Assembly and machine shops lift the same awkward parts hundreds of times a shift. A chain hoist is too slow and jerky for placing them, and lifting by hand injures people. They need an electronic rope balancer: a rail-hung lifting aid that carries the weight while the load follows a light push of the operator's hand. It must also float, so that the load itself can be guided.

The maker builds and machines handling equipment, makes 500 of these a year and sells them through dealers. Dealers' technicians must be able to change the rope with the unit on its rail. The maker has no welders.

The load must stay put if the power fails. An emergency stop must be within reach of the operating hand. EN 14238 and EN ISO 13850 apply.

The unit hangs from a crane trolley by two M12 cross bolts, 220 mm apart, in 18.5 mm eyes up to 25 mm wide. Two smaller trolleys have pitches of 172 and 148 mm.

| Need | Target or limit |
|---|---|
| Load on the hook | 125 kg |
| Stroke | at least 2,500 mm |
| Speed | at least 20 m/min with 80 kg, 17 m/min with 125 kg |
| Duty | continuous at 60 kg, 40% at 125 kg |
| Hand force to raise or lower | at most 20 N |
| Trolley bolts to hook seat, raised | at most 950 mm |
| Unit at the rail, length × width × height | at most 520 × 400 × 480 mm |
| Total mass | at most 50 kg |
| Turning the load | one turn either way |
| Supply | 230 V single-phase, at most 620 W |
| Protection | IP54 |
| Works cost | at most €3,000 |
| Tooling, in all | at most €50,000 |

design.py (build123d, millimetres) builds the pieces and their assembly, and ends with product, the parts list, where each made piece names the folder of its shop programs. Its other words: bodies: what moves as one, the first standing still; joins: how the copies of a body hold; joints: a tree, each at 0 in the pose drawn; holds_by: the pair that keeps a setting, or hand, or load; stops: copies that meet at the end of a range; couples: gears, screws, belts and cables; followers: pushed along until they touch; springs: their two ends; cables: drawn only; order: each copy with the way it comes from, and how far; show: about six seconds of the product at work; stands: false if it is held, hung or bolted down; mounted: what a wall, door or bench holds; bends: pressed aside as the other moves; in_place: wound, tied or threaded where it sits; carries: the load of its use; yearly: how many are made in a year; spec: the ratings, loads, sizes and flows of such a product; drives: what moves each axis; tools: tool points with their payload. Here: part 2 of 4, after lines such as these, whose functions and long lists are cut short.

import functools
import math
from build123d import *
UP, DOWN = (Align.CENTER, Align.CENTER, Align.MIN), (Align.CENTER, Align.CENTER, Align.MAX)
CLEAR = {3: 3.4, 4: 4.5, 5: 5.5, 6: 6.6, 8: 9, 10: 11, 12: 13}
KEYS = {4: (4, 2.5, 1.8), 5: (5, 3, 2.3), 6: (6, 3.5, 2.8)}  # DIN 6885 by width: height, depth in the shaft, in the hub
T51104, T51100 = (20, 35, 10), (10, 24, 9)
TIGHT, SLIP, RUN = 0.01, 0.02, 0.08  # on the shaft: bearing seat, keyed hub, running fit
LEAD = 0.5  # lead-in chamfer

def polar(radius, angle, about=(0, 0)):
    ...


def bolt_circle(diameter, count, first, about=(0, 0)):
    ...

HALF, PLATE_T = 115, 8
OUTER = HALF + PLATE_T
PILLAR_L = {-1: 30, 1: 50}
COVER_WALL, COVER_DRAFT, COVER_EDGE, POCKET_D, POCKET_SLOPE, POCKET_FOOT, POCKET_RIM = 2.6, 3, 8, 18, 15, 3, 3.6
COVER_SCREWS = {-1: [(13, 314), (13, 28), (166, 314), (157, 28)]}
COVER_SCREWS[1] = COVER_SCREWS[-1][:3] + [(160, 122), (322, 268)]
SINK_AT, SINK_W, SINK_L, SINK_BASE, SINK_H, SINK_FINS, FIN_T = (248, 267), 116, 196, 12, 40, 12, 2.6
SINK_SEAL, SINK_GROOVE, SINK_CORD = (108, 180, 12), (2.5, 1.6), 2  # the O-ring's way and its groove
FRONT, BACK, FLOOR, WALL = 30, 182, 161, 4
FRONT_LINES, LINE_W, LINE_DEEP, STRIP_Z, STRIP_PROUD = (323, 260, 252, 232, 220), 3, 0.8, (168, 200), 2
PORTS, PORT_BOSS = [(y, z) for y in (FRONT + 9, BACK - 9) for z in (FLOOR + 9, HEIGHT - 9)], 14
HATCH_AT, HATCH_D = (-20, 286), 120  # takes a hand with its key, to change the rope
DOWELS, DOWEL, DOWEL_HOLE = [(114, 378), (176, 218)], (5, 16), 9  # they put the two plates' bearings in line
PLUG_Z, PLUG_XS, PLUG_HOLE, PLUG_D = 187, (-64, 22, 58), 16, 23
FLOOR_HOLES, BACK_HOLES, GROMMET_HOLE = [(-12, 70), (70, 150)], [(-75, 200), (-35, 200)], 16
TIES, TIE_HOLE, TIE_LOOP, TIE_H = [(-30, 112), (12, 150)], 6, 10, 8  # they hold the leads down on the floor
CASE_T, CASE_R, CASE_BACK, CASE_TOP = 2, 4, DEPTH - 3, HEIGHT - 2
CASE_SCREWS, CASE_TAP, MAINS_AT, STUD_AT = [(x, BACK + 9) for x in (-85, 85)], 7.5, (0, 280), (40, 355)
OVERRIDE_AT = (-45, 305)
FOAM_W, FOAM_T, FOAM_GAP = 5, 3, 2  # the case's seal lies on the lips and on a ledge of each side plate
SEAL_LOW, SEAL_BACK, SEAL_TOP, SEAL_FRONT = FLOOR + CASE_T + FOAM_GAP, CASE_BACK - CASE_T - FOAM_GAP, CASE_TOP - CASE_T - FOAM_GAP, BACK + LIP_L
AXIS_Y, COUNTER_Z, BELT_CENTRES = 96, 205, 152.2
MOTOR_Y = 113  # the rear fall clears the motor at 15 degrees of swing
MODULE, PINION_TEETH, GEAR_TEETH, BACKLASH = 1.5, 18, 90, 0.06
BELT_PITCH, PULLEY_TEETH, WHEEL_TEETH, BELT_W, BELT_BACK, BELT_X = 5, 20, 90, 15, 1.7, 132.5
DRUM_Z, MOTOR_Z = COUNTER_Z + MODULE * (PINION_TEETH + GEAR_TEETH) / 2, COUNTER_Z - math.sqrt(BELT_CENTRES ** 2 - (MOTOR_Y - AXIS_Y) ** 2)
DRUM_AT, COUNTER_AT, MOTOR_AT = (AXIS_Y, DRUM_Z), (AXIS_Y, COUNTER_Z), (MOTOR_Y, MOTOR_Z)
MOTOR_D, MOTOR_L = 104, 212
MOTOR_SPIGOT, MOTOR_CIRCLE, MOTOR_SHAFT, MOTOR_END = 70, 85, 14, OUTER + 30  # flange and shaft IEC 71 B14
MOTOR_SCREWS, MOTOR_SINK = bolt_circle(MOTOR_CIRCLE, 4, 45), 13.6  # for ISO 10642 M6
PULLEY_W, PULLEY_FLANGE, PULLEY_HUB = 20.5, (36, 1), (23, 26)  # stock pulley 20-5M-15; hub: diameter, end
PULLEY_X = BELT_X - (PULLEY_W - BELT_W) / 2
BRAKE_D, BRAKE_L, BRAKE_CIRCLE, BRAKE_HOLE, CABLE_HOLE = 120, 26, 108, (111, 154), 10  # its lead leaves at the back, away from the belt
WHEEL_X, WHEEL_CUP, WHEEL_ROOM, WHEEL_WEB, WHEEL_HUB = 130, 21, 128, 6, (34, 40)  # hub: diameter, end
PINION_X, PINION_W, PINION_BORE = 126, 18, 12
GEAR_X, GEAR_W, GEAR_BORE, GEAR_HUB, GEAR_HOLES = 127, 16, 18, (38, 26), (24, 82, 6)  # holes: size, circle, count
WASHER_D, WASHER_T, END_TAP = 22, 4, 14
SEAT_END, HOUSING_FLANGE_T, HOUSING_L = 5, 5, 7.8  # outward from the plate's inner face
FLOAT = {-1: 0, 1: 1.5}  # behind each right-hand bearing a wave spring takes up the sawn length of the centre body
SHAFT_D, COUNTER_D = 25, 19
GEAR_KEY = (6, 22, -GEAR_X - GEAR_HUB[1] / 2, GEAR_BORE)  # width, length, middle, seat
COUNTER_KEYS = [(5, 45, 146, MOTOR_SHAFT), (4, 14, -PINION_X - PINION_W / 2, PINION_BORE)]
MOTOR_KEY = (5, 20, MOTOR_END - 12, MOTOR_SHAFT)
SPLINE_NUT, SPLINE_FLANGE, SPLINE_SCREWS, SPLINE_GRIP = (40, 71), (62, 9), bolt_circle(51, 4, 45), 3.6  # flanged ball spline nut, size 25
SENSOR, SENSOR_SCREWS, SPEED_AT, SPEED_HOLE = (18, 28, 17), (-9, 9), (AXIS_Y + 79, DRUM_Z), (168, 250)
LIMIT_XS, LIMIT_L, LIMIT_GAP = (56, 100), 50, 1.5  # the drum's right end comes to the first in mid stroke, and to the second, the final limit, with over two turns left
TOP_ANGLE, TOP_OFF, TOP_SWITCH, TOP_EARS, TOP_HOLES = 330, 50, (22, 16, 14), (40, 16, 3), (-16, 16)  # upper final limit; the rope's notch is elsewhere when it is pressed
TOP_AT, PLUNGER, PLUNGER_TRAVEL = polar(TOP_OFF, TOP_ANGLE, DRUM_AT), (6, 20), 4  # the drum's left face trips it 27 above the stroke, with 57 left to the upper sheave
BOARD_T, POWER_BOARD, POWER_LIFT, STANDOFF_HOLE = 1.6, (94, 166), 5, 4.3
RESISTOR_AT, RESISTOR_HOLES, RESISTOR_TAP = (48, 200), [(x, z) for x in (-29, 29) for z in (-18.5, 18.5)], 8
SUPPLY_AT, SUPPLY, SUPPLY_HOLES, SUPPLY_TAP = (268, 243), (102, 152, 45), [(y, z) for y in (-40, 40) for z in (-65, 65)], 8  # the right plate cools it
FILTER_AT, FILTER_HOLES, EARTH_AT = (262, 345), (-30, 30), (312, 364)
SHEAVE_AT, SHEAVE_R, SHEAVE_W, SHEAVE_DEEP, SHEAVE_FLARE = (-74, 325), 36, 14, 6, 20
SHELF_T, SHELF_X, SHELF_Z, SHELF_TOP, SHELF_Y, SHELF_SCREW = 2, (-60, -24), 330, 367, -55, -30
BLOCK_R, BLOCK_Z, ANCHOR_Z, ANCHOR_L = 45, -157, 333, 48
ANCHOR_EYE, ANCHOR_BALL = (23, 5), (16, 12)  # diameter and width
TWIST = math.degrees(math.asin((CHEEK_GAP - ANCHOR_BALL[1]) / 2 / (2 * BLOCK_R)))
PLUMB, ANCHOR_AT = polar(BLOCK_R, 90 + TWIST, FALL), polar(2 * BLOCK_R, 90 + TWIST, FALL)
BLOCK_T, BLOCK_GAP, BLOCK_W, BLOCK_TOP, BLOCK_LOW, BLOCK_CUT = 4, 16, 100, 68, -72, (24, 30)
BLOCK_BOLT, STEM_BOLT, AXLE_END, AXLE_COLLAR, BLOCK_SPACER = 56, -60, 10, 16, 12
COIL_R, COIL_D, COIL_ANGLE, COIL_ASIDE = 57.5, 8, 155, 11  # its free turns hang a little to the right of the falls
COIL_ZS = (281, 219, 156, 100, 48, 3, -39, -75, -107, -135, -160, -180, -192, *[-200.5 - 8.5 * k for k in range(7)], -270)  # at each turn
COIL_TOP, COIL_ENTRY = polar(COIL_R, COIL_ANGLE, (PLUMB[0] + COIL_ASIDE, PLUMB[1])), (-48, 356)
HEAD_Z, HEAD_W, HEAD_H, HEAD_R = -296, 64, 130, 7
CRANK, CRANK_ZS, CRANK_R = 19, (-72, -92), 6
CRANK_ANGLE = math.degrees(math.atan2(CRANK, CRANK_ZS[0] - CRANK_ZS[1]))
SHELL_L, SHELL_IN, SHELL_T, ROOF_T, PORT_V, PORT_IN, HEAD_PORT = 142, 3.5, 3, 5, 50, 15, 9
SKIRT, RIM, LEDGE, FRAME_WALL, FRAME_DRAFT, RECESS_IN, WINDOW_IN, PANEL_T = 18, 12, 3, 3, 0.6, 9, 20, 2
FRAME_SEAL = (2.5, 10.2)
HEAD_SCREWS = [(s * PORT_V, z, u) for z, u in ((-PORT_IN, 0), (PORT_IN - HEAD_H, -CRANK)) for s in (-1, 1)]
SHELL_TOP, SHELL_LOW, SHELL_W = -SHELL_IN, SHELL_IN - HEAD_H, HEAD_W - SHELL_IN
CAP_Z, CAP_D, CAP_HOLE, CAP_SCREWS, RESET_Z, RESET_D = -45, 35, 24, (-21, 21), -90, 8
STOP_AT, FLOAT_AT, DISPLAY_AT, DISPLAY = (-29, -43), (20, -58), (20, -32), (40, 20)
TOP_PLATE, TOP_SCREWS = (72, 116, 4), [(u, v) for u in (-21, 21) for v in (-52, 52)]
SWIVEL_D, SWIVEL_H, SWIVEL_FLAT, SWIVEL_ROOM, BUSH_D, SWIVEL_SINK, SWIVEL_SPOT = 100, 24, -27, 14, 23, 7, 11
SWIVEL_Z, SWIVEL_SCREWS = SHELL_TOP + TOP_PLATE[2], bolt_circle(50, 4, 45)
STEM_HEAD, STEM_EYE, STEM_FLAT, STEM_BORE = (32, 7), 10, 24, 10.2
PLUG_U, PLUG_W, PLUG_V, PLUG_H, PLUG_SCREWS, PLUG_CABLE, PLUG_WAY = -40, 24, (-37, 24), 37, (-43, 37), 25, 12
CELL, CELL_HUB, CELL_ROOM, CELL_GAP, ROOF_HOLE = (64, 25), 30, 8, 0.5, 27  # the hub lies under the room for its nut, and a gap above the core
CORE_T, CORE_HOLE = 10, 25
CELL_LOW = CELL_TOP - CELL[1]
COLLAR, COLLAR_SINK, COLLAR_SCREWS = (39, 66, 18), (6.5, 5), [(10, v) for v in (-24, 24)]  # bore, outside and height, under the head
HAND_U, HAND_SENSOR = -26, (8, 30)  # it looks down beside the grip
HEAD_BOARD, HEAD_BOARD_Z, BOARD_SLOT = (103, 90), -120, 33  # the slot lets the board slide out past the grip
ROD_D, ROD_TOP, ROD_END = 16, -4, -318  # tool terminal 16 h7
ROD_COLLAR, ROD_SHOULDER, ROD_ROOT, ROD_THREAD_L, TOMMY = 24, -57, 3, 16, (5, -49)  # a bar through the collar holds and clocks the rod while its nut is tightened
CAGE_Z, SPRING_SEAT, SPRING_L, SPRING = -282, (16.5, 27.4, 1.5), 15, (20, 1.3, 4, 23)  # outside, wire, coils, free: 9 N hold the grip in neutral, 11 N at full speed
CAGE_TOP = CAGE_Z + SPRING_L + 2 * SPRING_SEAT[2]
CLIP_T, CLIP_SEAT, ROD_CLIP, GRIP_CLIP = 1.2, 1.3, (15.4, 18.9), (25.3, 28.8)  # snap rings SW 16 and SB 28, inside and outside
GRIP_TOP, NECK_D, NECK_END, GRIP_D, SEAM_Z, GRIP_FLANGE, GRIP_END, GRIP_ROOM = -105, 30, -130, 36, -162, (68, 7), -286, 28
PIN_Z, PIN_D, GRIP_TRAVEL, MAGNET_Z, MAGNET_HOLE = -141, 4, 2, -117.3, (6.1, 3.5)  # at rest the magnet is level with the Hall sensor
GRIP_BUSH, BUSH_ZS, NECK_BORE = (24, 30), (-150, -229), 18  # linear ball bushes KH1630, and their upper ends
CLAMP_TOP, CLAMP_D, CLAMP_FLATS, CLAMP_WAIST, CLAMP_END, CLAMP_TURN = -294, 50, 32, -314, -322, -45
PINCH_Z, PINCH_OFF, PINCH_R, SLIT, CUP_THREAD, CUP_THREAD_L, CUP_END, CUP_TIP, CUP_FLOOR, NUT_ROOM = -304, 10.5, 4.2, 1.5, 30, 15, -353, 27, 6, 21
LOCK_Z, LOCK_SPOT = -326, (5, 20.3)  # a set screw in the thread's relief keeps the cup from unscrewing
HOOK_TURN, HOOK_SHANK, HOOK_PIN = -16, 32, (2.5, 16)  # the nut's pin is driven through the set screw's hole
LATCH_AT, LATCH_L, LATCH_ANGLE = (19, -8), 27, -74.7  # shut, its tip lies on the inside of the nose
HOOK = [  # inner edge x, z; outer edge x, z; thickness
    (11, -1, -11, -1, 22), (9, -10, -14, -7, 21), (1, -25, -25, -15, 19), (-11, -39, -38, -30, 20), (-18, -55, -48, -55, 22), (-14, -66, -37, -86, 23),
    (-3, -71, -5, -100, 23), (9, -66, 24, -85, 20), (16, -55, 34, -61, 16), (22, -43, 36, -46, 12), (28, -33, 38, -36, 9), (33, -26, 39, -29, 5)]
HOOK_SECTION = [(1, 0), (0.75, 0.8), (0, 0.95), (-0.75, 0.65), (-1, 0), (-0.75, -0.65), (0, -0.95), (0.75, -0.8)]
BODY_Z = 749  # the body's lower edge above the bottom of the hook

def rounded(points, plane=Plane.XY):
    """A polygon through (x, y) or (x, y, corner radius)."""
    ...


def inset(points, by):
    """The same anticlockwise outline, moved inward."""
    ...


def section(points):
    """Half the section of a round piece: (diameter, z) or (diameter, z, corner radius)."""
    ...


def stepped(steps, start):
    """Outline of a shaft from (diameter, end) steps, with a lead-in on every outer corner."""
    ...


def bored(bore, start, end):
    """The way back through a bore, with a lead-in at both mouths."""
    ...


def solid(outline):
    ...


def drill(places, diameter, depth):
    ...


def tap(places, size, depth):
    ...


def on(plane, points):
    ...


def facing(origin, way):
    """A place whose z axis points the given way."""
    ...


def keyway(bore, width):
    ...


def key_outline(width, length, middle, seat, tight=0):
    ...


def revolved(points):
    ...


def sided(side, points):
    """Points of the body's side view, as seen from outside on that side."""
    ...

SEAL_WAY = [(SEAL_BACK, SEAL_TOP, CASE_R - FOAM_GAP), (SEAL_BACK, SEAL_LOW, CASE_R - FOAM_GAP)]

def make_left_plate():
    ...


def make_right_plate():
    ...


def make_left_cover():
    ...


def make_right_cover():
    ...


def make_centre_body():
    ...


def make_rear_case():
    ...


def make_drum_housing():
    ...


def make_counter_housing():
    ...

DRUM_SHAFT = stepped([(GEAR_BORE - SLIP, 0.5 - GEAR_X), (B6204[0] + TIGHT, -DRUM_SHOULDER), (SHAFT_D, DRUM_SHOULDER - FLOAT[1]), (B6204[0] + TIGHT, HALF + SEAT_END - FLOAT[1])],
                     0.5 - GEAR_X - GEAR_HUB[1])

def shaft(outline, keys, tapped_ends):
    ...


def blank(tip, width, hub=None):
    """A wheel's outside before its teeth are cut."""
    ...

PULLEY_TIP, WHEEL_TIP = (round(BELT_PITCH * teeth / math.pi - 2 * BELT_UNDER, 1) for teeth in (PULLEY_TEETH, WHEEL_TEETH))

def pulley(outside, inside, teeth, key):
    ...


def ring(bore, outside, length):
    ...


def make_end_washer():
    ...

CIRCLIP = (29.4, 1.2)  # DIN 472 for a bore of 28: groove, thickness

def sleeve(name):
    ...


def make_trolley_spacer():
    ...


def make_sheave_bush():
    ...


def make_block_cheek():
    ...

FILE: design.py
def make_block_spacer():
    return sleeve("block spacer")


def make_axle_ring():
    return sleeve("axle ring")


THRUST_Z = SWIVEL_Z + SWIVEL_ROOM - T51104[2]
STEM_HOLE = BLOCK_Z + STEM_BOLT - HEAD_Z
STEM = stepped([(STEM_HEAD[0], THRUST_Z), (T51104[0] - RUN / 2, STEM_HOLE + STEM_EYE)], THRUST_Z - STEM_HEAD[1])


def make_swivel_stem():
    with BuildPart() as stem:
        revolve(section(solid(STEM)), Axis.Z)
        with Locations([(side * (BLOCK_GAP / 2 + 5), 0, STEM_HOLE + STEM_EYE) for side in (-1, 1)]):
            Box(10, T51104[0], STEM_FLAT, align=DOWN, mode=Mode.SUBTRACT)
        drill([facing((BLOCK_GAP / 2, 0, STEM_HOLE), (1, 0, 0))], STEM_BORE, BLOCK_GAP)
    return stem.part


# ---------------------------------------------------------------- head

HEAD = [(HEAD_W, -HEAD_H, HEAD_R), (HEAD_W, 0, HEAD_R), (-HEAD_W, 0, HEAD_R), (-HEAD_W, -HEAD_H, HEAD_R)]
SHELL_TAP, TOP_TAP, NECK_HOLE = 14, 8, NECK_D + 2
FLOOR_WAYS = [(NECK_HOLE, [(0, 0)]), (CLEAR[3], COLLAR_SCREWS), (CLEAR[HAND_SENSOR[0]], [(HAND_U, 0)])]


def crank(level):
    """The line of a cranked face, downward: (z, u, corner radius)."""
    return [(CRANK_ZS[0], level, CRANK_R), (CRANK_ZS[1], level - CRANK, CRANK_R)]


def behind(level):
    """All that lies behind a cranked face of the frame."""
    top, low, back = 30, -HEAD_H - 30, -SKIRT - CRANK - 25
    with BuildPart() as block:
        extrude(rounded([(top, back), (top, level), *crank(level), (low, level - CRANK), (low, back)], Plane.YZ), HEAD_W + 30, both=True)
    return block.part


def shell_section():
    with BuildSketch() as room:
        with Locations((0, SHELL_LOW + SHELL_T)):
            Rectangle(2 * (SHELL_W - SHELL_T), SHELL_TOP - ROOF_T - SHELL_LOW - SHELL_T, align=(Align.CENTER, Align.MIN))
        with Locations([(v + math.copysign(HEAD_PORT / 2, v), z + math.copysign(HEAD_PORT / 2, z + HEAD_H / 2)) for v, z, _ in HEAD_SCREWS]):
            Rectangle(2 * HEAD_PORT, 2 * HEAD_PORT, mode=Mode.SUBTRACT)
        with Locations([(side * PORT_V, HEAD_BOARD_Z + BOARD_T / 2) for side in (-1, 1)]):  # rails for the board
            Rectangle(2 * PORT_V - HEAD_BOARD[1] + 3, 11, mode=Mode.SUBTRACT)
        fillet(room.vertices(), 0.8)
        with Locations((0, HEAD_BOARD_Z + BOARD_T / 2)):
            Rectangle(HEAD_BOARD[1] + 0.6, BOARD_T + 0.6)
    with BuildSketch() as profile:
        add(rounded(inset(HEAD, SHELL_IN)))
        add(room.sketch, mode=Mode.SUBTRACT)
    return Plane.YZ * profile.sketch


SHELL_END = [(SHELL_L / 2, 0), *[(u, z, r) for z, u, r in crank(SHELL_L / 2)], (SHELL_L / 2 - CRANK, -HEAD_H)]


def make_head_shell():
    side = lambda zs: on(Plane.XZ.offset(SHELL_W), [(0, z) for z in zs])
    with BuildPart() as shell:
        extrude(shell_section(), SHELL_L / 2, both=True)
        extrude(rounded(SHELL_END + sided(-1, SHELL_END[::-1]), Plane.XZ), HEAD_W, both=True, mode=Mode.INTERSECT)
        for end in (-1, 1):
            tap([facing((end * (SHELL_L / 2 + u), v, z), (end, 0, 0)) for v, z, u in HEAD_SCREWS], 4, SHELL_TAP)
        drill([(*p, SHELL_TOP) for p in SWIVEL_SCREWS], CLEAR[6], ROOF_T)
        tap([(*p, SHELL_TOP) for p in TOP_SCREWS], 4, TOP_TAP)
        drill([(PLUG_U, v, SHELL_TOP) for v in PLUG_SCREWS], 3, ROOF_T)
        drill([(PLUG_U, sum(PLUG_V) / 2, SHELL_TOP)], PLUG_WAY, ROOF_T)
        drill([(0, 0, SHELL_TOP)], ROOF_HOLE, ROOF_T)
        for diameter, centres in FLOOR_WAYS:
            drill([(*p, SHELL_LOW + SHELL_T) for p in centres], diameter, SHELL_T)
        drill(side([CAP_Z]), CAP_HOLE, SHELL_T)
        drill(side([CAP_Z + z for z in CAP_SCREWS]), CLEAR[3], SHELL_T)
        drill(side([RESET_Z]), RESET_D, SHELL_T)
    return shell.part


def frame_forms():
    """The frame's outside, the room for the shell with the channel in the rim, and the recess with its window and screw holes."""
    def prism(by, draft, start, end, **how):
        extrude(rounded(inset(HEAD, by), Plane.XY.offset(start)), end - start, taper=draft, **how)
    low = -SKIRT - CRANK
    with BuildPart() as outside:
        prism(0, FRAME_DRAFT, low, RIM + 1)
        add(behind(RIM), mode=Mode.INTERSECT)
        fillet(outside.edges(Select.NEW), FRAME_WALL)
        add(behind(-SKIRT), mode=Mode.SUBTRACT)
    with BuildPart() as island:
        prism(RECESS_IN - 2, -FRAME_DRAFT, -CRANK - 1, RIM)
        add(behind(0), mode=Mode.SUBTRACT)
    with BuildPart() as room:
        prism(FRAME_WALL, FRAME_DRAFT, low, RIM)
        add(behind(RIM - FRAME_WALL), mode=Mode.INTERSECT)
        add(island.part, mode=Mode.SUBTRACT)
        fillet([e for e in room.edges() if e.length and at_level(e, RIM - FRAME_WALL)], 0.8)
    with BuildPart() as window:
        prism(WINDOW_IN, -FRAME_DRAFT, -CRANK - 1, RIM)
        with Locations(HEAD_SCREWS):
            Cylinder(CLEAR[4] / 2, LEDGE, align=UP)
        add(behind(0), mode=Mode.SUBTRACT)
    with BuildPart() as recess:
        prism(RECESS_IN + 0.3, -FRAME_DRAFT, -CRANK, RIM + 1)
        add(behind(LEDGE), mode=Mode.SUBTRACT)
        add(window.part)
    return outside.part, room.part, recess.part


def at_level(edge, level):
    """Whether an edge runs round the frame on that cranked face."""
    x, y, z = edge @ 0.5
    share = min(max((CRANK_ZS[0] - y) / (CRANK_ZS[0] - CRANK_ZS[1]), 0), 1)
    across = abs((edge % 0.5).X) > 0.99 and RECESS_IN < -y < HEAD_H - RECESS_IN
    return abs(z - level + share * CRANK) < 1 and not across


def make_head_frame():
    outside, room, recess = frame_forms()
    with BuildPart() as frame:
        add(outside)
        add(room, mode=Mode.SUBTRACT)
        add(recess, mode=Mode.SUBTRACT)
    return frame.part


PANEL = inset(HEAD, RECESS_IN + 0.6)
STOP_HOLE, FLOAT_HOLE = 22.3, 16.2


def make_face_plate():
    shift = PANEL_T * math.tan(math.radians(CRANK_ANGLE / 2))
    outer = [(z - shift, u, r + side * PANEL_T) for (z, u, r), side in zip(crank(PANEL_T), (1, -1))]
    with BuildPart() as plate:
        extrude(rounded([(0, 0), *crank(0), (-HEAD_H, -CRANK), (-HEAD_H, PANEL_T - CRANK), *outer[::-1], (0, PANEL_T)], Plane.YZ), HEAD_W, both=True)
        extrude(rounded(PANEL), CRANK, both=True, mode=Mode.INTERSECT)
        drill([(v, z, u + PANEL_T) for v, z, u in HEAD_SCREWS], CLEAR[4], PANEL_T)
    return plate.part


def make_control_plate():
    with BuildPart() as plate:
        add(make_face_plate())
        drill([(*STOP_AT, PANEL_T)], STOP_HOLE, PANEL_T)
        drill([(*FLOAT_AT, PANEL_T)], FLOAT_HOLE, PANEL_T)
        with Locations(DISPLAY_AT):
            Box(*DISPLAY, PANEL_T, align=UP, mode=Mode.SUBTRACT)
    return plate.part


def make_top_plate():
    with BuildPart() as plate:
        with BuildSketch():
            RectangleRounded(*TOP_PLATE[:2], 3)
            with Locations((PLUG_U, sum(PLUG_SCREWS) / 2)):
                RectangleRounded(PLUG_W + 2, PLUG_SCREWS[1] - PLUG_SCREWS[0] + 10, 2, mode=Mode.SUBTRACT)
        extrude(amount=TOP_PLATE[2])
        for diameter, centres in ((STEM_HEAD[0] + 3, [(0, 0)]), (CLEAR[6], SWIVEL_SCREWS), (CLEAR[4], TOP_SCREWS)):
            drill([(*p, TOP_PLATE[2]) for p in centres], diameter, TOP_PLATE[2])
    return plate.part


SWIVEL_OUTSIDE = [(SWIVEL_D - 2 * LEAD, 0), (SWIVEL_D, LEAD), (SWIVEL_D, SWIVEL_H - 4), (SWIVEL_D - 8, SWIVEL_H)]
SWIVEL_INSIDE = [(T51104[1] + 1.1, 0), (T51104[1] + 0.1, LEAD), (T51104[1] + 0.1, SWIVEL_ROOM), (BUSH_D + 2 * LEAD, SWIVEL_ROOM), (BUSH_D, SWIVEL_ROOM + LEAD), (BUSH_D, SWIVEL_H)]


def make_swivel_housing():
    with BuildPart() as part:
        revolve(section(SWIVEL_OUTSIDE + SWIVEL_INSIDE[::-1]), Axis.Z)
        split(bisect_by=Plane.YZ.offset(SWIVEL_FLAT))
        with Locations([(*p, SWIVEL_H) for p in SWIVEL_SCREWS]):
            CounterBoreHole(CLEAR[6] / 2, SWIVEL_SPOT / 2, SWIVEL_SINK)
    return part.part


CORE = stepped([(CELL[0], CORE_T)], 0) + bored(CORE_HOLE, 0, CORE_T)


def make_load_core():
    """The nut of the four screws that carry the load cell; the cell's hub lands on it in an overload, or if a web breaks."""
    with BuildPart() as core:
        revolve(section(CORE), Axis.Z)
        drill([(*p, CORE_T) for p in SWIVEL_SCREWS], 6, CORE_T)
    return core.part


COLLAR_RING = stepped([(COLLAR[1], COLLAR[2])], 0) + bored(COLLAR[0], 0, COLLAR[2])


def make_sensor_collar():
    """Carries the hand sensor and covers the grip's pin; stands with its lower face on z = 0."""
    with BuildPart() as collar:
        revolve(section(COLLAR_RING), Axis.Z)
        drill([(HAND_U, 0, COLLAR[2])], HAND_SENSOR[0], COLLAR[2])
        with Locations([facing((*p, 0), (0, 0, -1)) for p in COLLAR_SCREWS]):
            CounterBoreHole(CLEAR[3] / 2, COLLAR_SINK[0] / 2, COLLAR_SINK[1])
    return collar.part


def make_head_board():
    with BuildPart() as board:
        with BuildSketch():
            RectangleRounded(*HEAD_BOARD, 2)
            with Locations((-HEAD_BOARD[0] / 2, 0)):
                SlotCenterToCenter(HEAD_BOARD[0], BOARD_SLOT, mode=Mode.SUBTRACT)
            with Locations(COLLAR_SCREWS):
                Circle(STANDOFF_HOLE / 2, mode=Mode.SUBTRACT)
        extrude(amount=BOARD_T)
    return board.part


ROD = stepped([(ROD_D - TIGHT, ROD_SHOULDER), (ROD_COLLAR, CELL_LOW + CELL_GAP), (12, ROD_TOP)], ROD_END)
ROD[2] += (ROD_ROOT,)
CLIP_ZS = (CAGE_TOP, CAGE_Z - CLIP_SEAT)  # the lower flanks of the grooves


def make_load_rod():
    with BuildPart() as rod:
        revolve(section(solid(ROD)), Axis.Z)
        with BuildSketch(Plane.XZ):
            with Locations([(ROD_CLIP[0] / 2, z) for z in CLIP_ZS]):
                Rectangle(ROD_D, CLIP_SEAT, align=Align.MIN)
            with Locations((PINCH_OFF, PINCH_Z)):  # the clamp's screws lie in this groove
                Circle(PINCH_R)
        revolve(axis=Axis.Z, mode=Mode.SUBTRACT)
        drill([facing((0, ROD_D / 2, PIN_Z), (0, 1, 0))], PIN_D, ROD_D)
        drill([facing((ROD_COLLAR / 2, 0, TOMMY[1]), (1, 0, 0))], TOMMY[0], ROD_COLLAR)
    return rod.part


GRIP_BORE, SEAM, PIN_SLOT = GRIP_BUSH[0], (1.5, 0.6), (PIN_D + 2 * GRIP_TRAVEL, PIN_D + 0.8)
GRIP_OUTSIDE = [(GRIP_FLANGE[0], GRIP_END, 2), (GRIP_FLANGE[0], GRIP_END + GRIP_FLANGE[1], 3), (GRIP_D, GRIP_END + GRIP_FLANGE[1], 4),
                (GRIP_D, NECK_END - LEAD), (GRIP_D - 2 * LEAD, NECK_END), (NECK_D, NECK_END), (NECK_D, GRIP_TOP - LEAD), (NECK_D - 2 * LEAD, GRIP_TOP)]
GRIP_DRILL = (GRIP_BORE - 0.4, BUSH_ZS[0] + 1)  # the reamer stops short of the drill
GRIP_INSIDE = [(NECK_BORE, GRIP_TOP), (NECK_BORE, GRIP_DRILL[1]), GRIP_DRILL, (GRIP_DRILL[0], BUSH_ZS[0]), (GRIP_BORE, BUSH_ZS[0]),
               (GRIP_BORE, CAGE_TOP + LEAD), (GRIP_BORE + 2 * LEAD, CAGE_TOP), (GRIP_ROOM, CAGE_TOP), (GRIP_ROOM, GRIP_END)]


def make_grip():
    with BuildPart() as grip:
        revolve(section(GRIP_OUTSIDE + GRIP_INSIDE), Axis.Z)
        with Locations((0, 0, SEAM_Z)):
            add(ring(GRIP_D - 2 * SEAM[1], GRIP_D + 2, SEAM[0]), mode=Mode.SUBTRACT)
        drill([(0, 0, CAGE_Z)], GRIP_CLIP[1], CLIP_SEAT)
        with BuildSketch(Plane.XZ):
            with Locations((0, PIN_Z)):
                SlotOverall(*PIN_SLOT, rotation=90)
        extrude(amount=GRIP_D, both=True, mode=Mode.SUBTRACT)
        drill([facing((0, NECK_D / 2, MAGNET_Z), (0, 1, 0))], *MAGNET_HOLE)
    return grip.part


def make_grip_spring():
    return ring(SPRING[0] - 2 * SPRING[1], SPRING[0], SPRING_L)


def make_spring_seat():
    """At each end of the spring: in neutral it lies on the rod's ring and on the grip at once."""
    return ring(*SPRING_SEAT)


CUP_TOP = round(CUP_TIP + (CLAMP_D - CUP_TIP) * (CLAMP_END - CUP_END) / (CLAMP_WAIST - CUP_END))
SPIGOT_END, CLAMP_RELIEF = CLAMP_END - CUP_THREAD_L + 1, (CUP_THREAD - 2.4, 6.5)
CLAMP_OUTSIDE = [(CUP_THREAD - 2, SPIGOT_END), (CUP_THREAD, SPIGOT_END + 1), (CUP_THREAD, CLAMP_END), (CUP_TOP, CLAMP_END), (CLAMP_D, CLAMP_WAIST),
                 (CLAMP_D, CLAMP_TOP - 3), (CLAMP_D - 6, CLAMP_TOP)]
CLAMP_INSIDE = [(ROD_D + 2 * LEAD, CLAMP_TOP), (ROD_D, CLAMP_TOP - LEAD), (ROD_D, CLAMP_END), (NUT_ROOM, CLAMP_END), (NUT_ROOM, SPIGOT_END)]
FLAT_END, SLIT_END = CLAMP_WAIST + 1, ROD_END + 1


def make_tool_clamp():
    with BuildPart() as clamp:
        revolve(section(CLAMP_OUTSIDE + CLAMP_INSIDE), Axis.Z)
        with Locations((0, 0, CLAMP_END - CLAMP_RELIEF[1])):
            add(ring(CLAMP_RELIEF[0], CUP_THREAD + 2, CLAMP_RELIEF[1]), mode=Mode.SUBTRACT)
        with Locations([(0, side * (CLAMP_FLATS / 2 + 10), FLAT_END) for side in (-1, 1)]):
            Box(CLAMP_D, 20, CLAMP_TOP - FLAT_END, align=UP, mode=Mode.SUBTRACT)
        screws = on(Plane.XZ.offset(CLAMP_FLATS / 2), [(side * PINCH_OFF, PINCH_Z) for side in (-1, 1)])
        drill(screws, 8, CLAMP_FLATS)
        drill(screws, 2 * PINCH_R, CLAMP_FLATS / 2)
        with Locations((0, 0, SLIT_END)):
            Box(2 * CLAMP_D, SLIT, CLAMP_TOP - SLIT_END, align=UP, mode=Mode.SUBTRACT)
    return clamp.part


CUP_OUTSIDE = [(CUP_TIP, CUP_END), (CUP_TOP, CLAMP_END)]
CUP_SEAT = CUP_END + CUP_FLOOR
CUP_MOUTH = (CUP_THREAD + 0.4, CLAMP_END - CLAMP_RELIEF[1])
CUP_INSIDE = [(CUP_MOUTH[0], CLAMP_END), CUP_MOUTH, (CUP_THREAD, CUP_MOUTH[1]), (CUP_THREAD, SPIGOT_END - 3), (T51100[1] + 0.1, SPIGOT_END - 3), (T51100[1] + 0.1, CUP_SEAT), (T51100[0] + 0.2, CUP_SEAT), (T51100[0] + 0.2, CUP_END)]


def make_hook_cup():
    with BuildPart() as cup:
        revolve(section(CUP_OUTSIDE + CUP_INSIDE), Axis.Z)
        side = [facing((0, CUP_TOP / 2, LOCK_Z), (0, 1, 0))]
        drill(side, LOCK_SPOT[0], CUP_TOP / 2 - LOCK_SPOT[1])
        drill(side, 4, CUP_TOP / 2)
    return cup.part


# ---------------------------------------------------------------- bought: standard parts

HEXAGON = {4: 7, 5: 8, 6: 10, 8: 13, 10: 16, 12: 18}


def hexagon(across, start, end):
    with BuildSketch(Plane.XY.offset(start)) as sketch:
        RegularPolygon(across / 2, 6, major_radius=False)
    extrude(sketch.sketch, end - start)


@functools.cache
def screw(kind, size, length):
    """ISO 4762 cap, ISO 7380 button, ISO 10642 countersunk or ISO 4017 hexagon head, or an ISO 4026 set screw."""
    cap, rim = {3: 5.5, 4: 7, 5: 8.5, 6: 10, 8: 13}.get(size), {3: 5.7, 4: 7.6, 5: 9.5, 6: 10.5, 8: 14}.get(size)
    shank = [(0, -length), (size - 1, -length), (size, 0.5 - length)]
    with BuildPart() as part:
        if kind == "cap":
            revolve(section(shank + [(size, 0), (cap, 0), (cap, 0.9 * size), (0.9 * cap, size), (0, size)]), Axis.Z)
            top = size
        elif kind == "button":
            top = 0.55 * size
            revolve(section(shank + [(size, 0), (rim, 0), (rim, 0.08 * size), (0.8 * rim, 0.35 * size), (0.9 * size, top), (0, top)]), Axis.Z)
        elif kind == "sunk":
            revolve(section(shank + [(size, -0.62 * size), (2.24 * size, 0), (0, 0)]), Axis.Z)
            top = 0
        else:
            revolve(section(shank + [(size, 0), (0, 0)]), Axis.Z)
            top = 0
        if kind == "hex":
            hexagon(HEXAGON[size], 0, {8: 5.3, 10: 6.4, 12: 7.5}[size])
        else:
            with BuildSketch(Plane.XY.offset(top)):
                RegularPolygon((0.25 if kind == "set" else 0.35) * size, 6, major_radius=False)
            extrude(amount=-0.4 * size, mode=Mode.SUBTRACT)
    return part.part


@functools.cache
def nut(size, across, height, collar=0):
    with BuildPart() as part:
        hexagon(across, 0, height)
        if collar:
            Cylinder(0.46 * across, height + collar, align=UP)
        Cylinder(size / 2, height + collar, align=UP, mode=Mode.SUBTRACT)
    return part.part


def lock_nut(size):  # ISO 10511
    return nut(size, HEXAGON[size], *{4: (3.2, 1.8), 6: (5.2, 1.8), 8: (6.8, 2.4), 10: (8.4, 3), 12: (10.8, 3.6)}[size])


def make_castle_nut():  # DIN 935 M10
    with BuildPart() as part:
        add(nut(10, HEXAGON[10], 12))
        with Locations((0, 0, 8)):
            with PolarLocations(0, 3):
                Box(2.8, 20, 4, align=UP, mode=Mode.SUBTRACT)
    return part.part


WASHERS = {6: (6.4, 12, 1.6), 10: (10.5, 20, 2), 12: (13, 24, 2.5)}  # ISO 7089
LOCK_WASHERS = {4: (4.3, 8, 0.5), 6: (6.4, 11, 0.7), 8: (8.4, 15, 0.8)}  # DIN 6798 A, pressed flat


def inner_ring(bore, outside, width):
    land = bore + 0.32 * (outside - bore)
    return revolved([(land, 0), (land, width), *bored(bore, 0, width)])


def outer_ring(bore, outside, width):
    land = bore + 0.32 * (outside - bore) + 0.1
    return revolved([*stepped([(outside, width)], 0), (land, width), (land, 0)])


def wave_spring(outside):
    return ring(0.8 * outside, outside - 0.4, FLOAT[1])


def circlip(bore, outside, thick, gap):
    with BuildPart() as clip:
        add(ring(bore, outside, thick))
        Box(outside, gap, 3 * thick, align=(Align.MIN, Align.CENTER, Align.CENTER), mode=Mode.SUBTRACT)
    return clip.part


def make_grip_bush():
    return revolved(stepped([(GRIP_BUSH[0] + 2 * SLIP, GRIP_BUSH[1])], 0) + bored(ROD_D + SLIP, 0, GRIP_BUSH[1]))


def standoff(height):
    """Its knurled shank is pressed into a board from below."""
    return revolved([(3, -height), (5.6, -height), (5.6, 0), (STANDOFF_HOLE + RUN, 0), (STANDOFF_HOLE + RUN, 1.5), (3, 1.5)])


def shaft_washer(bore, outside, height):
    """Of a thrust ball bearing, with its balls and cage."""
    return ring(bore, outside - 0.4, 0.65 * height)


def housing_washer(bore, outside, height):
    return ring(bore + 1, outside, 0.35 * height)


def parallel_key(width, length, middle, seat):
    with BuildPart() as key:
        extrude(key_outline(width, length, middle, seat), KEYS[width][0])
    return key.part


def pillar(length):
    with BuildPart() as part:
        hexagon(8, 0, length)
        Cylinder(5 / 2, 7, align=DOWN)
        drill([(0, 0, length)], 5, 12)
    return part.part


GLAND_THREAD = 11


def make_gland():
    with BuildPart() as gland:
        revolve(section([(16, -GLAND_THREAD), (16, 3.5), (15.2, 3.5), (15.2, 5.5), (21.2, 5.5), (21.2, 19), (15.2, 25), (0, 25), (0, -GLAND_THREAD)]), Axis.Z)
        hexagon(19, 0, 3.5)
        drill([(0, 0, 25)], COIL_D + 0.4, 25 + GLAND_THREAD)
    return gland.part


def make_grommet():
    return revolved([(10, -2), (21, -2), (21, 0), (GROMMET_HOLE, 0), (GROMMET_HOLE, WALL), (18.4, WALL), (14, WALL + 3), (10, WALL + 3)])


def make_plate_grommet():
    return revolved([(6, -1.5), (13, -1.5), (13, 0), (CABLE_HOLE, 0), (CABLE_HOLE, PLATE_T), (12, PLATE_T), (9, PLATE_T + 2), (6, PLATE_T + 2)])


def make_hatch_plug():
    return revolved([(0, -2), (HATCH_D + 7, -2), (HATCH_D + 7, 0), (HATCH_D + 0.8, 0), (HATCH_D + 0.8, WALL), (HATCH_D + 3, WALL), (HATCH_D - 2, WALL + 3), (HATCH_D - 6, WALL + 3), (HATCH_D - 6, 0), (0, 0)])


def make_case_seal():
    inner = [(SEAL_FRONT, SEAL_TOP), *SEAL_WAY, (SEAL_FRONT, SEAL_LOW)]
    outer = [(y + FOAM_T * bool(r), z + math.copysign(FOAM_T, z - DRUM_Z), *[v + FOAM_T for v in r]) for y, z, *r in inner]
    with BuildPart() as strip:
        extrude(rounded(inner + outer[::-1], Plane.YZ), FOAM_W / 2, both=True)
    return strip.part


def make_lip_seal():
    with BuildPart() as strip:
        Box(2 * HALF, FOAM_W, FOAM_T, align=UP)
    return strip.part


def make_sink_seal():
    with BuildSketch() as outline:
        RectangleRounded(*SINK_SEAL)
    loop = Pos(0, 0, SINK_CORD / 2 - SINK_GROOVE[1]) * outline.wire()
    with BuildPart() as cord:
        with BuildSketch(Plane(loop @ 0, z_dir=loop % 0)):
            Circle(SINK_CORD / 2)
        sweep(path=loop)
    return cord.part


def make_frame_seal():
    """Stands in the channel of the frame's rim, where the shell's end squeezes it by 12 %."""
    thick, high = FRAME_SEAL
    with BuildPart() as strip:
        for side, mode in ((-1, Mode.ADD), (1, Mode.SUBTRACT)):
            extrude(rounded(inset(HEAD, SHELL_IN + (SHELL_T + side * thick) / 2)), SKIRT + CRANK, both=True, mode=mode)
        add(behind(RIM - FRAME_WALL), mode=Mode.INTERSECT)
        add(behind(RIM - FRAME_WALL - high), mode=Mode.SUBTRACT)
    return strip.part


def make_hole_plug():
    return revolved([(0, 0), (PLUG_HOLE - 4, 0), (PLUG_HOLE - 4, -8), (PLUG_HOLE - 1, -8), (PLUG_HOLE + 1.4, -6), (PLUG_HOLE + 0.4, -6), (PLUG_HOLE + 0.4, 0), (PLUG_D, 0), (PLUG_D, 0.6), (PLUG_D - 5, 1.8), (0, 1.8)])


def make_cable_tie():
    with BuildPart() as tie:
        revolve(section(solid([(4.5, -WALL - 3), (TIE_HOLE + 0.8, -WALL), (TIE_HOLE - 0.1, -WALL), (TIE_HOLE - 0.1, 0), (12, 0), (12, 2.5)])), Axis.Z)
        with Locations((0, 0, 1)):
            Box(3.6, 12, WALL + 4, align=DOWN, mode=Mode.SUBTRACT)
        with Locations(facing((0, -2.4, TIE_H), (0, 1, 0))):
            add(ring(TIE_LOOP, TIE_LOOP + 2.4, 4.8))
    return tie.part


def pin(diameter, length):
    return revolved(solid(stepped([(diameter, length)], 0)))


# ---------------------------------------------------------------- bought: drive and power unit, in the body's x along z

def make_spline_shaft():
    with BuildPart() as spline:
        add(shaft(DRUM_SHAFT, [GEAR_KEY], [0]))
        with PolarLocations(SHAFT_D / 2 + 0.8, 6, 30):
            Cylinder(2, 2 * HALF, mode=Mode.SUBTRACT)
    return spline.part


def make_spline_nut():
    (outside, length), (flange, thick), bore = SPLINE_NUT, SPLINE_FLANGE, SHAFT_D + RUN
    with BuildPart() as part:
        revolve(section(stepped([(outside, 0), (flange, thick)], thick - length) + [(bore, thick), (bore, thick - length)]), Axis.Z)
        with Locations([(*p, thick) for p in SPLINE_SCREWS]):
            CounterBoreHole(CLEAR[5] / 2, 9.5 / 2, thick - SPLINE_GRIP)
    return part.part


MOTOR_TAIL, MOTOR_BOX, BOX_X, BOX_ANGLE = OUTER - MOTOR_L, (18, 30, 30), 92, 50


def make_motor():
    """Case, magnets and end shields of the brushed servo motor, with its terminal box behind the top."""
    with BuildPart() as motor:
        revolve(section([(0, MOTOR_TAIL), (MOTOR_D, MOTOR_TAIL, 4), (MOTOR_D, OUTER), (MOTOR_SPIGOT, OUTER), (MOTOR_SPIGOT, OUTER + 2.5), (30, OUTER + 2.5), (30, OUTER - 1), (17.2, OUTER - 1),
                         (17.2, OUTER - 20), (72, OUTER - 20), (72, MOTOR_TAIL + 35), (17.2, MOTOR_TAIL + 35), (17.2, MOTOR_TAIL + 10), (0, MOTOR_TAIL + 10)]), Axis.Z)
        with Locations(Rot(0, 0, BOX_ANGLE - 90) * Pos(MOTOR_D / 2 + 3, 0, BOX_X)):
            Box(*MOTOR_BOX)
        drill([(*p, OUTER) for p in MOTOR_SCREWS], 6, 14)
    return motor.part


def make_motor_rotor():
    armature = [(17, MOTOR_TAIL + 42), (40, MOTOR_TAIL + 62), (70, OUTER - 26), (17, OUTER), (MOTOR_SHAFT - SLIP, MOTOR_END)]
    with BuildPart() as rotor:
        revolve(section(solid(stepped(armature, MOTOR_TAIL + 10.2))), Axis.Z)
        extrude(key_outline(*MOTOR_KEY, SLIP), MOTOR_KEY[0], mode=Mode.SUBTRACT)
        drill([(0, 0, MOTOR_END)], 5, END_TAP)
    return rotor.part

def make_motor_pulley():
    (flange, thick), (hub, end) = PULLEY_FLANGE, PULLEY_HUB
    with BuildPart() as part:
        add(pulley(blank(PULLEY_TIP, PULLEY_W, PULLEY_HUB), bored(MOTOR_SHAFT, 0, end), PULLEY_TEETH, MOTOR_KEY[0]))
        with Locations((0, 0, 0), (0, 0, PULLEY_W - thick)):
            add(ring(hub + 2, flange, thick))
    return part.part


BRAKE_GRIP = 18


def make_brake():
    """Coil body, armature and pressure plate, and the bush of its lead."""
    with BuildPart() as brake:
        revolve(section([(26, 0), (BRAKE_D, 0), (BRAKE_D, BRAKE_L), (40, BRAKE_L), (40, 23), (96, 23), (96, 19), (26, 19)]), Axis.Z)
        with Locations([(*p, BRAKE_L) for p in bolt_circle(BRAKE_CIRCLE, 3, 180)]):
            CounterBoreHole(CLEAR[5] / 2, 4.6, BRAKE_L - BRAKE_GRIP)
        with Locations((BRAKE_HOLE[1] - COUNTER_Z, AXIS_Y - BRAKE_HOLE[0])):
            Cylinder(CABLE_HOLE / 2 - 0.5, PLATE_T + 2, align=DOWN)
    return brake.part


def make_brake_disc():
    start, end = SEAT_END - FLOAT[1] - PLATE_T, WHEEL_X + WHEEL_CUP - OUTER
    with BuildPart() as disc:
        revolve(section([(MOTOR_SHAFT, start), (20, start), (20, 1), (25, 1), (25, 19.2), (94, 19.2), (94, 22.8), (25, 22.8), (25, end), (MOTOR_SHAFT, end)]), Axis.Z)
        keyway(MOTOR_SHAFT, COUNTER_KEYS[0][0] + SLIP)
    return disc.part


def make_belt():
    tilt = math.degrees(math.asin((MOTOR_Y - AXIS_Y) / BELT_CENTRES))

    def loop(over):
        small, large = PULLEY_TIP / 2 + over, WHEEL_TIP / 2 + over
        lean = math.degrees(math.asin((large - small) / BELT_CENTRES))
        with BuildSketch() as sketch:
            with BuildLine():
                ThreePointArc([polar(small, a + tilt, MOTOR_AT) for a in (180 + lean, 270, -lean)])
                ThreePointArc([polar(large, a + tilt, COUNTER_AT) for a in (-lean, 90, 180 + lean)])
                for a in (-lean, 180 + lean):
                    Line(polar(small, a + tilt, MOTOR_AT), polar(large, a + tilt, COUNTER_AT))
            make_face()
        return sketch.sketch
    with BuildPart() as belt:
        extrude(loop(BELT_BACK + 0.05), BELT_W)
        extrude(loop(0.05), BELT_W, mode=Mode.SUBTRACT)
    return belt.part


def unit(size, holes=(), hole=0, ears=None):
    """A box-shaped unit on z = 0, with screw holes; ears: length, width and thickness of its foot."""
    with BuildPart() as part:
        Box(*size, align=UP)
        fillet(part.edges().filter_by(Axis.Z), 1.5)
        if ears:
            Box(*ears, align=UP)
        if holes:
            drill([(*p, size[2]) for p in holes], hole, size[2])
    return part.part


def make_proximity_switch():
    return revolved(solid([(10.5, 0), (10.5, 1), (12, 1), (12, LIMIT_L - 5), (10, LIMIT_L - 5), (10, LIMIT_L)]))


def make_tooth_sensor():
    with BuildPart() as switch:
        add(unit(SENSOR))
        with Locations([(0, y, SENSOR[2]) for y in SENSOR_SCREWS]):
            CounterBoreHole(CLEAR[3] / 2, 3, 3.5)
    return switch.part


def make_limit_switch():
    with BuildPart() as switch:
        add(unit(TOP_SWITCH, [(x, 0) for x in TOP_HOLES], CLEAR[3], TOP_EARS))
        drill([(0, 0, TOP_SWITCH[2])], PLUNGER[0] + RUN, TOP_SWITCH[2] - 2)
    return switch.part


def make_limit_plunger():
    return revolved(solid([(PLUNGER[0], PLUNGER_TRAVEL + 2), (PLUNGER[0], PLUNGER[1], 2)]))


def make_power_supply():
    with BuildPart() as supply:
        add(unit(SUPPLY))
        drill([(*p, SUPPLY_TAP) for p in SUPPLY_HOLES], 4, SUPPLY_TAP)
    return supply.part


def make_earth_tag():
    with BuildPart() as tag:
        add(ring(4.3, 8, 0.8))
        with Locations((0, -9.5, 0)):
            Box(4, 12, 0.8, align=UP)
        with Locations((0, -12.5, 0)):
            Box(4, 6, 4, align=UP)
    return tag.part


# ---------------------------------------------------------------- bought: rope end, coiled cable, head fittings and hook

def make_rope_anchor():
    """Swaged terminal with a spherical seat in its eye; hangs down -X."""
    (eye, thick), neck = ANCHOR_EYE, 17
    with BuildPart() as anchor:
        with BuildSketch():
            Circle(eye / 2)
            Rectangle(neck + 2, 10, align=(Align.MAX, Align.CENTER))
        extrude(amount=thick / 2, both=True)
        Sphere((ANCHOR_BALL[0] + RUN) / 2, rotation=(0, 0, 90), mode=Mode.SUBTRACT)
        with Locations(facing((-neck, 0, 0), (-1, 0, 0))):
            add(revolved([(0, 0), (15, 0, 2), (15, ANCHOR_L - neck - 6), (8, ANCHOR_L - neck), (0, ANCHOR_L - neck)]))
    return anchor.part


def make_anchor_ball():
    with BuildPart() as ball:
        Sphere(ANCHOR_BALL[0] / 2)
        Cylinder(*ANCHOR_BALL, mode=Mode.INTERSECT)
        Cylinder((8 + RUN) / 2, ANCHOR_BALL[0], mode=Mode.SUBTRACT)
    return ball.part


def in_head(u, v, z):
    """A point of the head, in the body's coordinates."""
    return (*polar(math.hypot(u, v), TWIST + math.degrees(math.atan2(v, u)), PLUMB), HEAD_Z + z)


PLUG_Z_ENTRY, PLUG_NOSE = SHELL_TOP + PLUG_CABLE, PLUG_V[1] + 21


def two_arcs(a, from_a, b, into_b):
    """Two tangent arcs from a to b."""
    a, b, from_a, into_b = Vector(a), Vector(b), Vector(from_a).normalized(), Vector(into_b).normalized()
    along, bend = (b - a).dot(from_a + into_b), 2 * (1 - from_a.dot(into_b))
    reach = (math.sqrt(along ** 2 + bend * (b - a).length ** 2) - along) / bend
    middle = (a + b + (from_a - into_b) * reach) / 2
    TangentArc(a, middle, tangent=from_a)
    TangentArc(b, middle, tangent=-into_b)


def make_coiled_cable():
    """Left-handed; open at the top, where it carries its own weight, and stacked on the head."""
    def on_coil(turns):
        k = min(int(turns), len(COIL_ZS) - 2)
        fall, angle = COIL_ZS[k + 1] - COIL_ZS[k], COIL_ANGLE + 360 * turns
        z = COIL_ZS[k] + fall * (turns - k)
        aside = COIL_ASIDE * min(max((z - BLOCK_Z - BLOCK_TOP / 2) / BLOCK_W, 0), 1)
        return (*polar(COIL_R, angle, (PLUMB[0] + aside, PLUMB[1])), z), (*polar(math.tau * COIL_R, angle + 90), fall)
    stations = [((*COIL_TOP, COIL_ZS[0] + 16), (0, 0, -1)), on_coil(0.06), *[on_coil(k / 3) for k in range(1, 3 * len(COIL_ZS) - 3)], on_coil(len(COIL_ZS) - 1.22),
                (in_head(PLUG_U + 17, PLUG_NOSE + 17, PLUG_Z_ENTRY + 1), (*polar(1, 170 + TWIST), 0)), (in_head(PLUG_U, PLUG_NOSE, PLUG_Z_ENTRY), (*polar(1, 270 + TWIST), 0))]
    with BuildPart() as coil:
        with BuildLine() as path:
            Line((*COIL_TOP, SHELF_Z + 7), stations[0][0])
            for a, b in zip(stations, stations[1:]):
                two_arcs(*a, *b)
            Line(stations[-1][0], in_head(PLUG_U, PLUG_NOSE - 12, PLUG_Z_ENTRY))
        with BuildSketch(Plane((*COIL_TOP, SHELF_Z + 7))):
            Circle(COIL_D / 2)
        sweep(path=path.wire())
    return coil.part


SOCKET_H, LEVER_Z, LEVER_SPAN, LEVER_T = 17, 11, 44, 2.5


def make_head_socket():
    length, middle = PLUG_V[1] - PLUG_V[0], sum(PLUG_V) / 2
    with BuildPart() as socket:
        with Locations((0, middle, 0)):
            add(unit((PLUG_W, length, SOCKET_H)))
            Box(PLUG_W - 8, length - 10, SOCKET_H + 8, align=UP)
        with Locations((0, sum(PLUG_SCREWS) / 2, 0)):
            Box(PLUG_W - 4, PLUG_SCREWS[1] - PLUG_SCREWS[0] + 8, 3, align=UP)
        with BuildSketch(Plane.YZ.offset(-PLUG_W / 2)):
            with Locations((middle, LEVER_Z)):
                SlotCenterToCenter(LEVER_SPAN, 8)
            with Locations([(middle + side * LEVER_SPAN / 2, (LEVER_Z + PLUG_CABLE) / 2) for side in (-1, 1)]):
                SlotCenterToCenter(PLUG_CABLE - LEVER_Z, 9, rotation=90)
        extrude(amount=-LEVER_T)
        with Locations(on(Plane.YZ.offset(-PLUG_W / 2 - LEVER_T), [(middle + side * LEVER_SPAN / 2, z) for side in (-1, 1) for z in (LEVER_Z, PLUG_CABLE)])):
            Cylinder(2.5, 1.5, align=DOWN)
        drill([(0, v, 3) for v in PLUG_SCREWS], CLEAR[3], 3)
    return socket.part


def make_head_plug():
    length, middle = PLUG_V[1] - PLUG_V[0], sum(PLUG_V) / 2
    with BuildPart() as hood:
        with Locations((0, middle, SOCKET_H)):
            Box(PLUG_W, length, PLUG_H - SOCKET_H, align=UP)
        fillet(hood.edges().filter_by_position(Axis.Z, SOCKET_H + 1, PLUG_H), 5)
        with Locations(facing((0, PLUG_V[1] - 3, PLUG_CABLE + 1), (0, 1, 0))):
            add(revolved([(0, 0), (16, 0), (16, 9), (19, 9), (19, 20), (14, 24), (COIL_D + 3, 24), (COIL_D + 3, 12), (0, 12)]))
        with Locations((0, middle, SOCKET_H)):
            Box(PLUG_W - 8, length - 10, 8, align=UP, mode=Mode.SUBTRACT)
    return hood.part


def make_load_cell():
    """Ring, webs and hub."""
    (outside, high), hub, web = CELL, CELL_HUB, CELL_HUB + 10
    with BuildPart() as cell:
        revolve(section([*stepped([(outside, high)], 0), (hub, high), (hub, high - CELL_ROOM), (12.1, high - CELL_ROOM), (12.1, CELL_GAP), (hub, CELL_GAP), (hub, 4), (web, 4), (web, 0)]), Axis.Z)
        drill([(*p, high) for p in SWIVEL_SCREWS], CLEAR[6], high)
    return cell.part


def panel_body(thread, bezel, height, depth, bore):
    return revolved([(0, -depth), (thread - 2, -depth), (thread - 2, -14), (thread, -14), (thread, 0), (bezel, 0), (bezel, height), (bore, height), (bore, 0), (0, 0)])


def make_stop_button():
    return revolved([(0, 4), (15.8, 4), (15.8, 21), (34, 21, 1), (34, 34, 5), (0, 35)])


def make_reset_button():
    return revolved(solid([(6.5, -14), (6.5, -9), (RESET_D, -9), (RESET_D, 0), (11, 0), (11, 1), (9.5, 1.8), (6, 1.8), (6, 1), (5, 1), (5, 2.2)]))


def make_display():
    with BuildPart() as display:
        Box(DISPLAY[0] - 0.6, DISPLAY[1] - 0.6, 16, align=DOWN)
        add(unit((DISPLAY[0] + 5, DISPLAY[1] + 5, 2)))
    return display.part


def make_service_socket():
    with BuildPart() as socket:
        with BuildSketch():
            SlotOverall(CAP_SCREWS[1] - CAP_SCREWS[0] + 7, 28, rotation=90)
        extrude(amount=-7)
        with Locations((0, 0, -18)):
            Cylinder(CAP_HOLE / 2 - 0.2, 18 + SHELL_T, align=UP)
        drill([(0, 0, SHELL_T)], 18, 10)
        drill([(0, y, 0) for y in CAP_SCREWS], 3, 7)
    return socket.part


def make_socket_cap():
    return revolved([(0, -6), (17, -6), (18.6, -5), (18.6, 0), (CAP_D, 0), (CAP_D, 2.5, 1.5), (0, 3)])


def make_hook():
    sections = []
    for xi, zi, xo, zo, thick in HOOK:
        across = Vector(xi - xo, 0, zi - zo)
        with BuildSketch(Plane(((xi + xo) / 2, 0, (zi + zo) / 2), x_dir=across, z_dir=across.cross(Vector(0, -1, 0)))) as sketch:
            with BuildLine():
                Spline([(across.length / 2 * x, thick / 2 * y) for x, y in HOOK_SECTION], periodic=True)
            make_face()
        sections.append(sketch.sketch.face())
    with BuildPart() as hook:
        loft(sections)
        revolve(section(solid([(16, -8), (24, -4), (24, -0.5), (10, -0.5), (10, HOOK_SHANK)])), Axis.Z)
        with BuildSketch(Plane.XZ):  # the latch's lug
            with Locations((LATCH_AT[0] / 2 + 2, LATCH_AT[1])):
                SlotCenterToCenter(LATCH_AT[0] - 4, 9)
            with Locations(LATCH_AT):
                Circle(2, mode=Mode.SUBTRACT)
        extrude(amount=4, both=True)
        with Locations(Pos(0, 0, LOCK_Z - CUP_END) * Rot(0, 0, CLAMP_TURN - HOOK_TURN) * Rot(90, 0, 0)):
            Cylinder(HOOK_PIN[0] / 2, HOOK_PIN[1], mode=Mode.SUBTRACT)
    return hook.part


def make_hook_latch():
    """A pressed channel on a rivet, shut against the nose by the spring inside it."""
    with BuildPart() as latch:
        extrude(rounded([(-5, -4.5, 3), (LATCH_L - 8, -4.5, 2), (LATCH_L, -1), (LATCH_L, 1.5), (6, 7), (-5, 7, 3)]), 5.5, both=True)
        extrude(rounded([(-6, -6), (LATCH_L + 1, -6), (LATCH_L + 1, 0), (6, 5.8), (-6, 5.8)]), 4.3, both=True, mode=Mode.SUBTRACT)
        Cylinder(1.95, 13)
    return latch.part


# ---------------------------------------------------------------- places

BODY = Pos(0, 0, BODY_Z)
IN_BLOCK = BODY * Pos(*PLUMB, BLOCK_Z) * Rot(0, 0, TWIST)
IN_HEAD = BODY * Pos(*PLUMB, HEAD_Z) * Rot(0, 0, TWIST)
IN_CLAMP = IN_HEAD * Rot(0, 0, CLAMP_TURN)
IN_HOOK = IN_HEAD * Pos(0, 0, CUP_END) * Rot(0, 0, HOOK_TURN)
PX, NX, PY, NY, PZ, NZ = (1, 0, 0), (-1, 0, 0), (0, 1, 0), (0, -1, 0), (0, 0, 1), (0, 0, -1)


def across(x, centre, way=1):
    """On an axis that runs across the body, pointing right (1) or left (-1), with keyways up."""
    return BODY * facing((x, *centre), (way, 0, 0))


def upright(x, way):
    """A side view's plane, seen from the right (1) or the left (-1)."""
    return Location(Plane((x, 0, 0), x_dir=(0, way, 0), z_dir=(way, 0, 0)))


def counter(x, way=1):
    return across(x, COUNTER_AT, way) * Rot(0, 0, way * 180 / PINION_TEETH)


def front(x, z, y=FRONT):
    return BODY * facing((x, y, z), NY)


IN_SINK = BODY * Pos(0, *SINK_AT) * upright(-OUTER, 1)
LEFT_FACE, RIGHT_FACE = BODY * upright(-HALF, 1), BODY * upright(HALF, -1)
BACK_PANEL, FRONT_PANEL = (IN_HEAD * upright(end * (SHELL_L / 2 + LEDGE + PANEL_T), end) for end in (1, -1))
ON_BACK, ON_STUD = BODY * facing((RESISTOR_AT[0], BACK, RESISTOR_AT[1]), PY), front(*STUD_AT, CASE_BACK)
SIDES = (-1, 1)
RESISTOR, RESISTOR_FOOT, FILTER = (98, 26, 24), (98, 47.5, 3.7), (50, 44, 28)
SHAFT_ENDS = [across(-GEAR_X - GEAR_HUB[1], DRUM_AT, -1), counter(-PINION_X - PINION_W, -1), counter(WHEEL_X + WHEEL_HUB[1]), across(PULLEY_X + PULLEY_HUB[1], MOTOR_AT)]
EARTH_POINTS = [RIGHT_FACE * Pos(-EARTH_AT[0], EARTH_AT[1]), ON_STUD * Pos(0, 0, CASE_T)]
CROSS_BOLTS = [(SHEAVE_AT, -1), ((ANCHOR_AT[1], ANCHOR_Z), 1)]  # and the side of the head: the anchor's bolt draws out to the right
ON_ANCHOR, ON_LIMIT = across(ANCHOR_AT[0], CROSS_BOLTS[1][0]), across(-HALF, TOP_AT) * Rot(0, 0, TOP_ANGLE)
IN_COLLAR, HEAD_LIFT = IN_HEAD * Pos(0, 0, SHELL_LOW - COLLAR[2]), HEAD_BOARD_Z - SHELL_LOW - SHELL_T

if __name__ == "__main__":
    drum_housing, counter_housing, end_washer, gland, plug = make_drum_housing(), make_counter_housing(), make_end_washer(), make_gland(), make_hole_plug()
    spacer, bush, cheek, frame, seat = make_trolley_spacer(), make_sheave_bush(), make_block_cheek(), make_head_frame(), make_spring_seat()
    switch, grommet, short_pillar, long_pillar = make_proximity_switch(), make_grommet(), pillar(PILLAR_L[-1]), pillar(PILLAR_L[1])
    tie, case_seal, lip_seal, frame_seal, button = make_cable_tie(), make_case_seal(), make_lip_seal(), make_frame_seal(), make_reset_button()
    tag, sheave_clip, rod_clip, grip_bush = make_earth_tag(), circlip(CIRCLIP[0] - 6, *CIRCLIP, 5), circlip(*ROD_CLIP, CLIP_T, 3), make_grip_bush()
    dowel, power_standoff, head_standoff, bite = pin(*DOWEL), standoff(POWER_LIFT), standoff(HEAD_LIFT), LOCK_WASHERS[6][2]
    assembly = Compound(children=[
        BODY * make_centre_body(),  # Centre body-1
        LEFT_FACE * make_left_plate(),  # Left plate-1
        RIGHT_FACE * make_right_plate(),  # Right plate-1
        *[across(s * OUTER, p, -s) * dowel for s in SIDES for p in DOWELS],  # Plate dowel
        *[across(s * OUTER, p, s) * ring(*LOCK_WASHERS[6]) for s in SIDES for p in PORTS],  # Plate washer
        *[across(s * (OUTER + bite), p, s) * screw("button", 6, 20) for s in SIDES for p in PORTS],  # Plate screw
        across(-OUTER, SPEED_HOLE) * make_plate_grommet(),  # Plate grommet-1
        BODY * upright(-OUTER, -1) * make_left_cover(),  # Left cover-1
        BODY * upright(OUTER, 1) * make_right_cover(),  # Right cover-1
        *[across(-OUTER, p, -1) * short_pillar for p in COVER_SCREWS[-1]],  # Short pillar
        *[across(OUTER, p) * long_pillar for p in COVER_SCREWS[1]],  # Long pillar
        *[across(s * (OUTER + PILLAR_L[s] + COVER_WALL), p, s) * screw("button", 5, 12) for s in SIDES for p in COVER_SCREWS[s]],  # Cover screw
        front(PLUG_XS[0], PLUG_Z, FRONT - STRIP_PROUD) * plug,  # Black plug-1
        *[front(x, PLUG_Z, FRONT - STRIP_PROUD) * plug for x in PLUG_XS[1:]],  # White plug
        *[BODY * Pos(*p, FLOOR) * grommet for p in FLOOR_HOLES],  # Floor grommet
        *[front(*p, BACK) * grommet for p in BACK_HOLES],  # Wall grommet
        *[BODY * Pos(*p, FLOOR + WALL) * Rot(0, 0, turn) * tie for p, turn in zip(TIES, (0, 90))],  # Cable tie
        front(*HATCH_AT, BACK) * make_hatch_plug(),  # Hatch plug-1
        *[BODY * Pos(s * (HALF + FOAM_W / 2), 0, 0) * case_seal for s in SIDES],  # Case seal
        *[BODY * facing((0, SEAL_FRONT + FOAM_W / 2 + 0.2, z), way) * lip_seal for z, way in ((SEAL_TOP, PZ), (SEAL_LOW, NZ))],  # Lip seal
        BODY * make_rear_case(),  # Rear case-1
        ON_STUD * pin(4, 10),  # Earth stud-1
        ON_STUD * Pos(0, 0, CASE_T + 1.3) * lock_nut(4),  # Earth nut-1
        *[BODY * facing((*p, z), way) * screw("button", 4, 8) for z, way in ((CASE_TOP, PZ), (FLOOR, NZ)) for p in CASE_SCREWS],  # Case screw
        BODY * facing((*MAINS_AT, FLOOR), NZ) * gland,  # Mains gland-1
        *[BODY * Pos(*p, z) * nut(16, 19, 4) for p, z in ((MAINS_AT, FLOOR + CASE_T), (COIL_TOP, SHELF_Z + SHELF_T))],  # Gland nut
        BODY * facing((*OVERRIDE_AT, FLOOR), NZ) * button,  # Override button-1
        BODY * Pos(*OVERRIDE_AT, FLOOR + CASE_T) * nut(RESET_D, 11, 2.5),  # Override nut-1
        # drive
        *[across(s * HALF, DRUM_AT, s) * drum_housing for s in SIDES],  # Drum housing
        *[across(s * HALF, COUNTER_AT, s) * counter_housing for s in SIDES],  # Counter housing
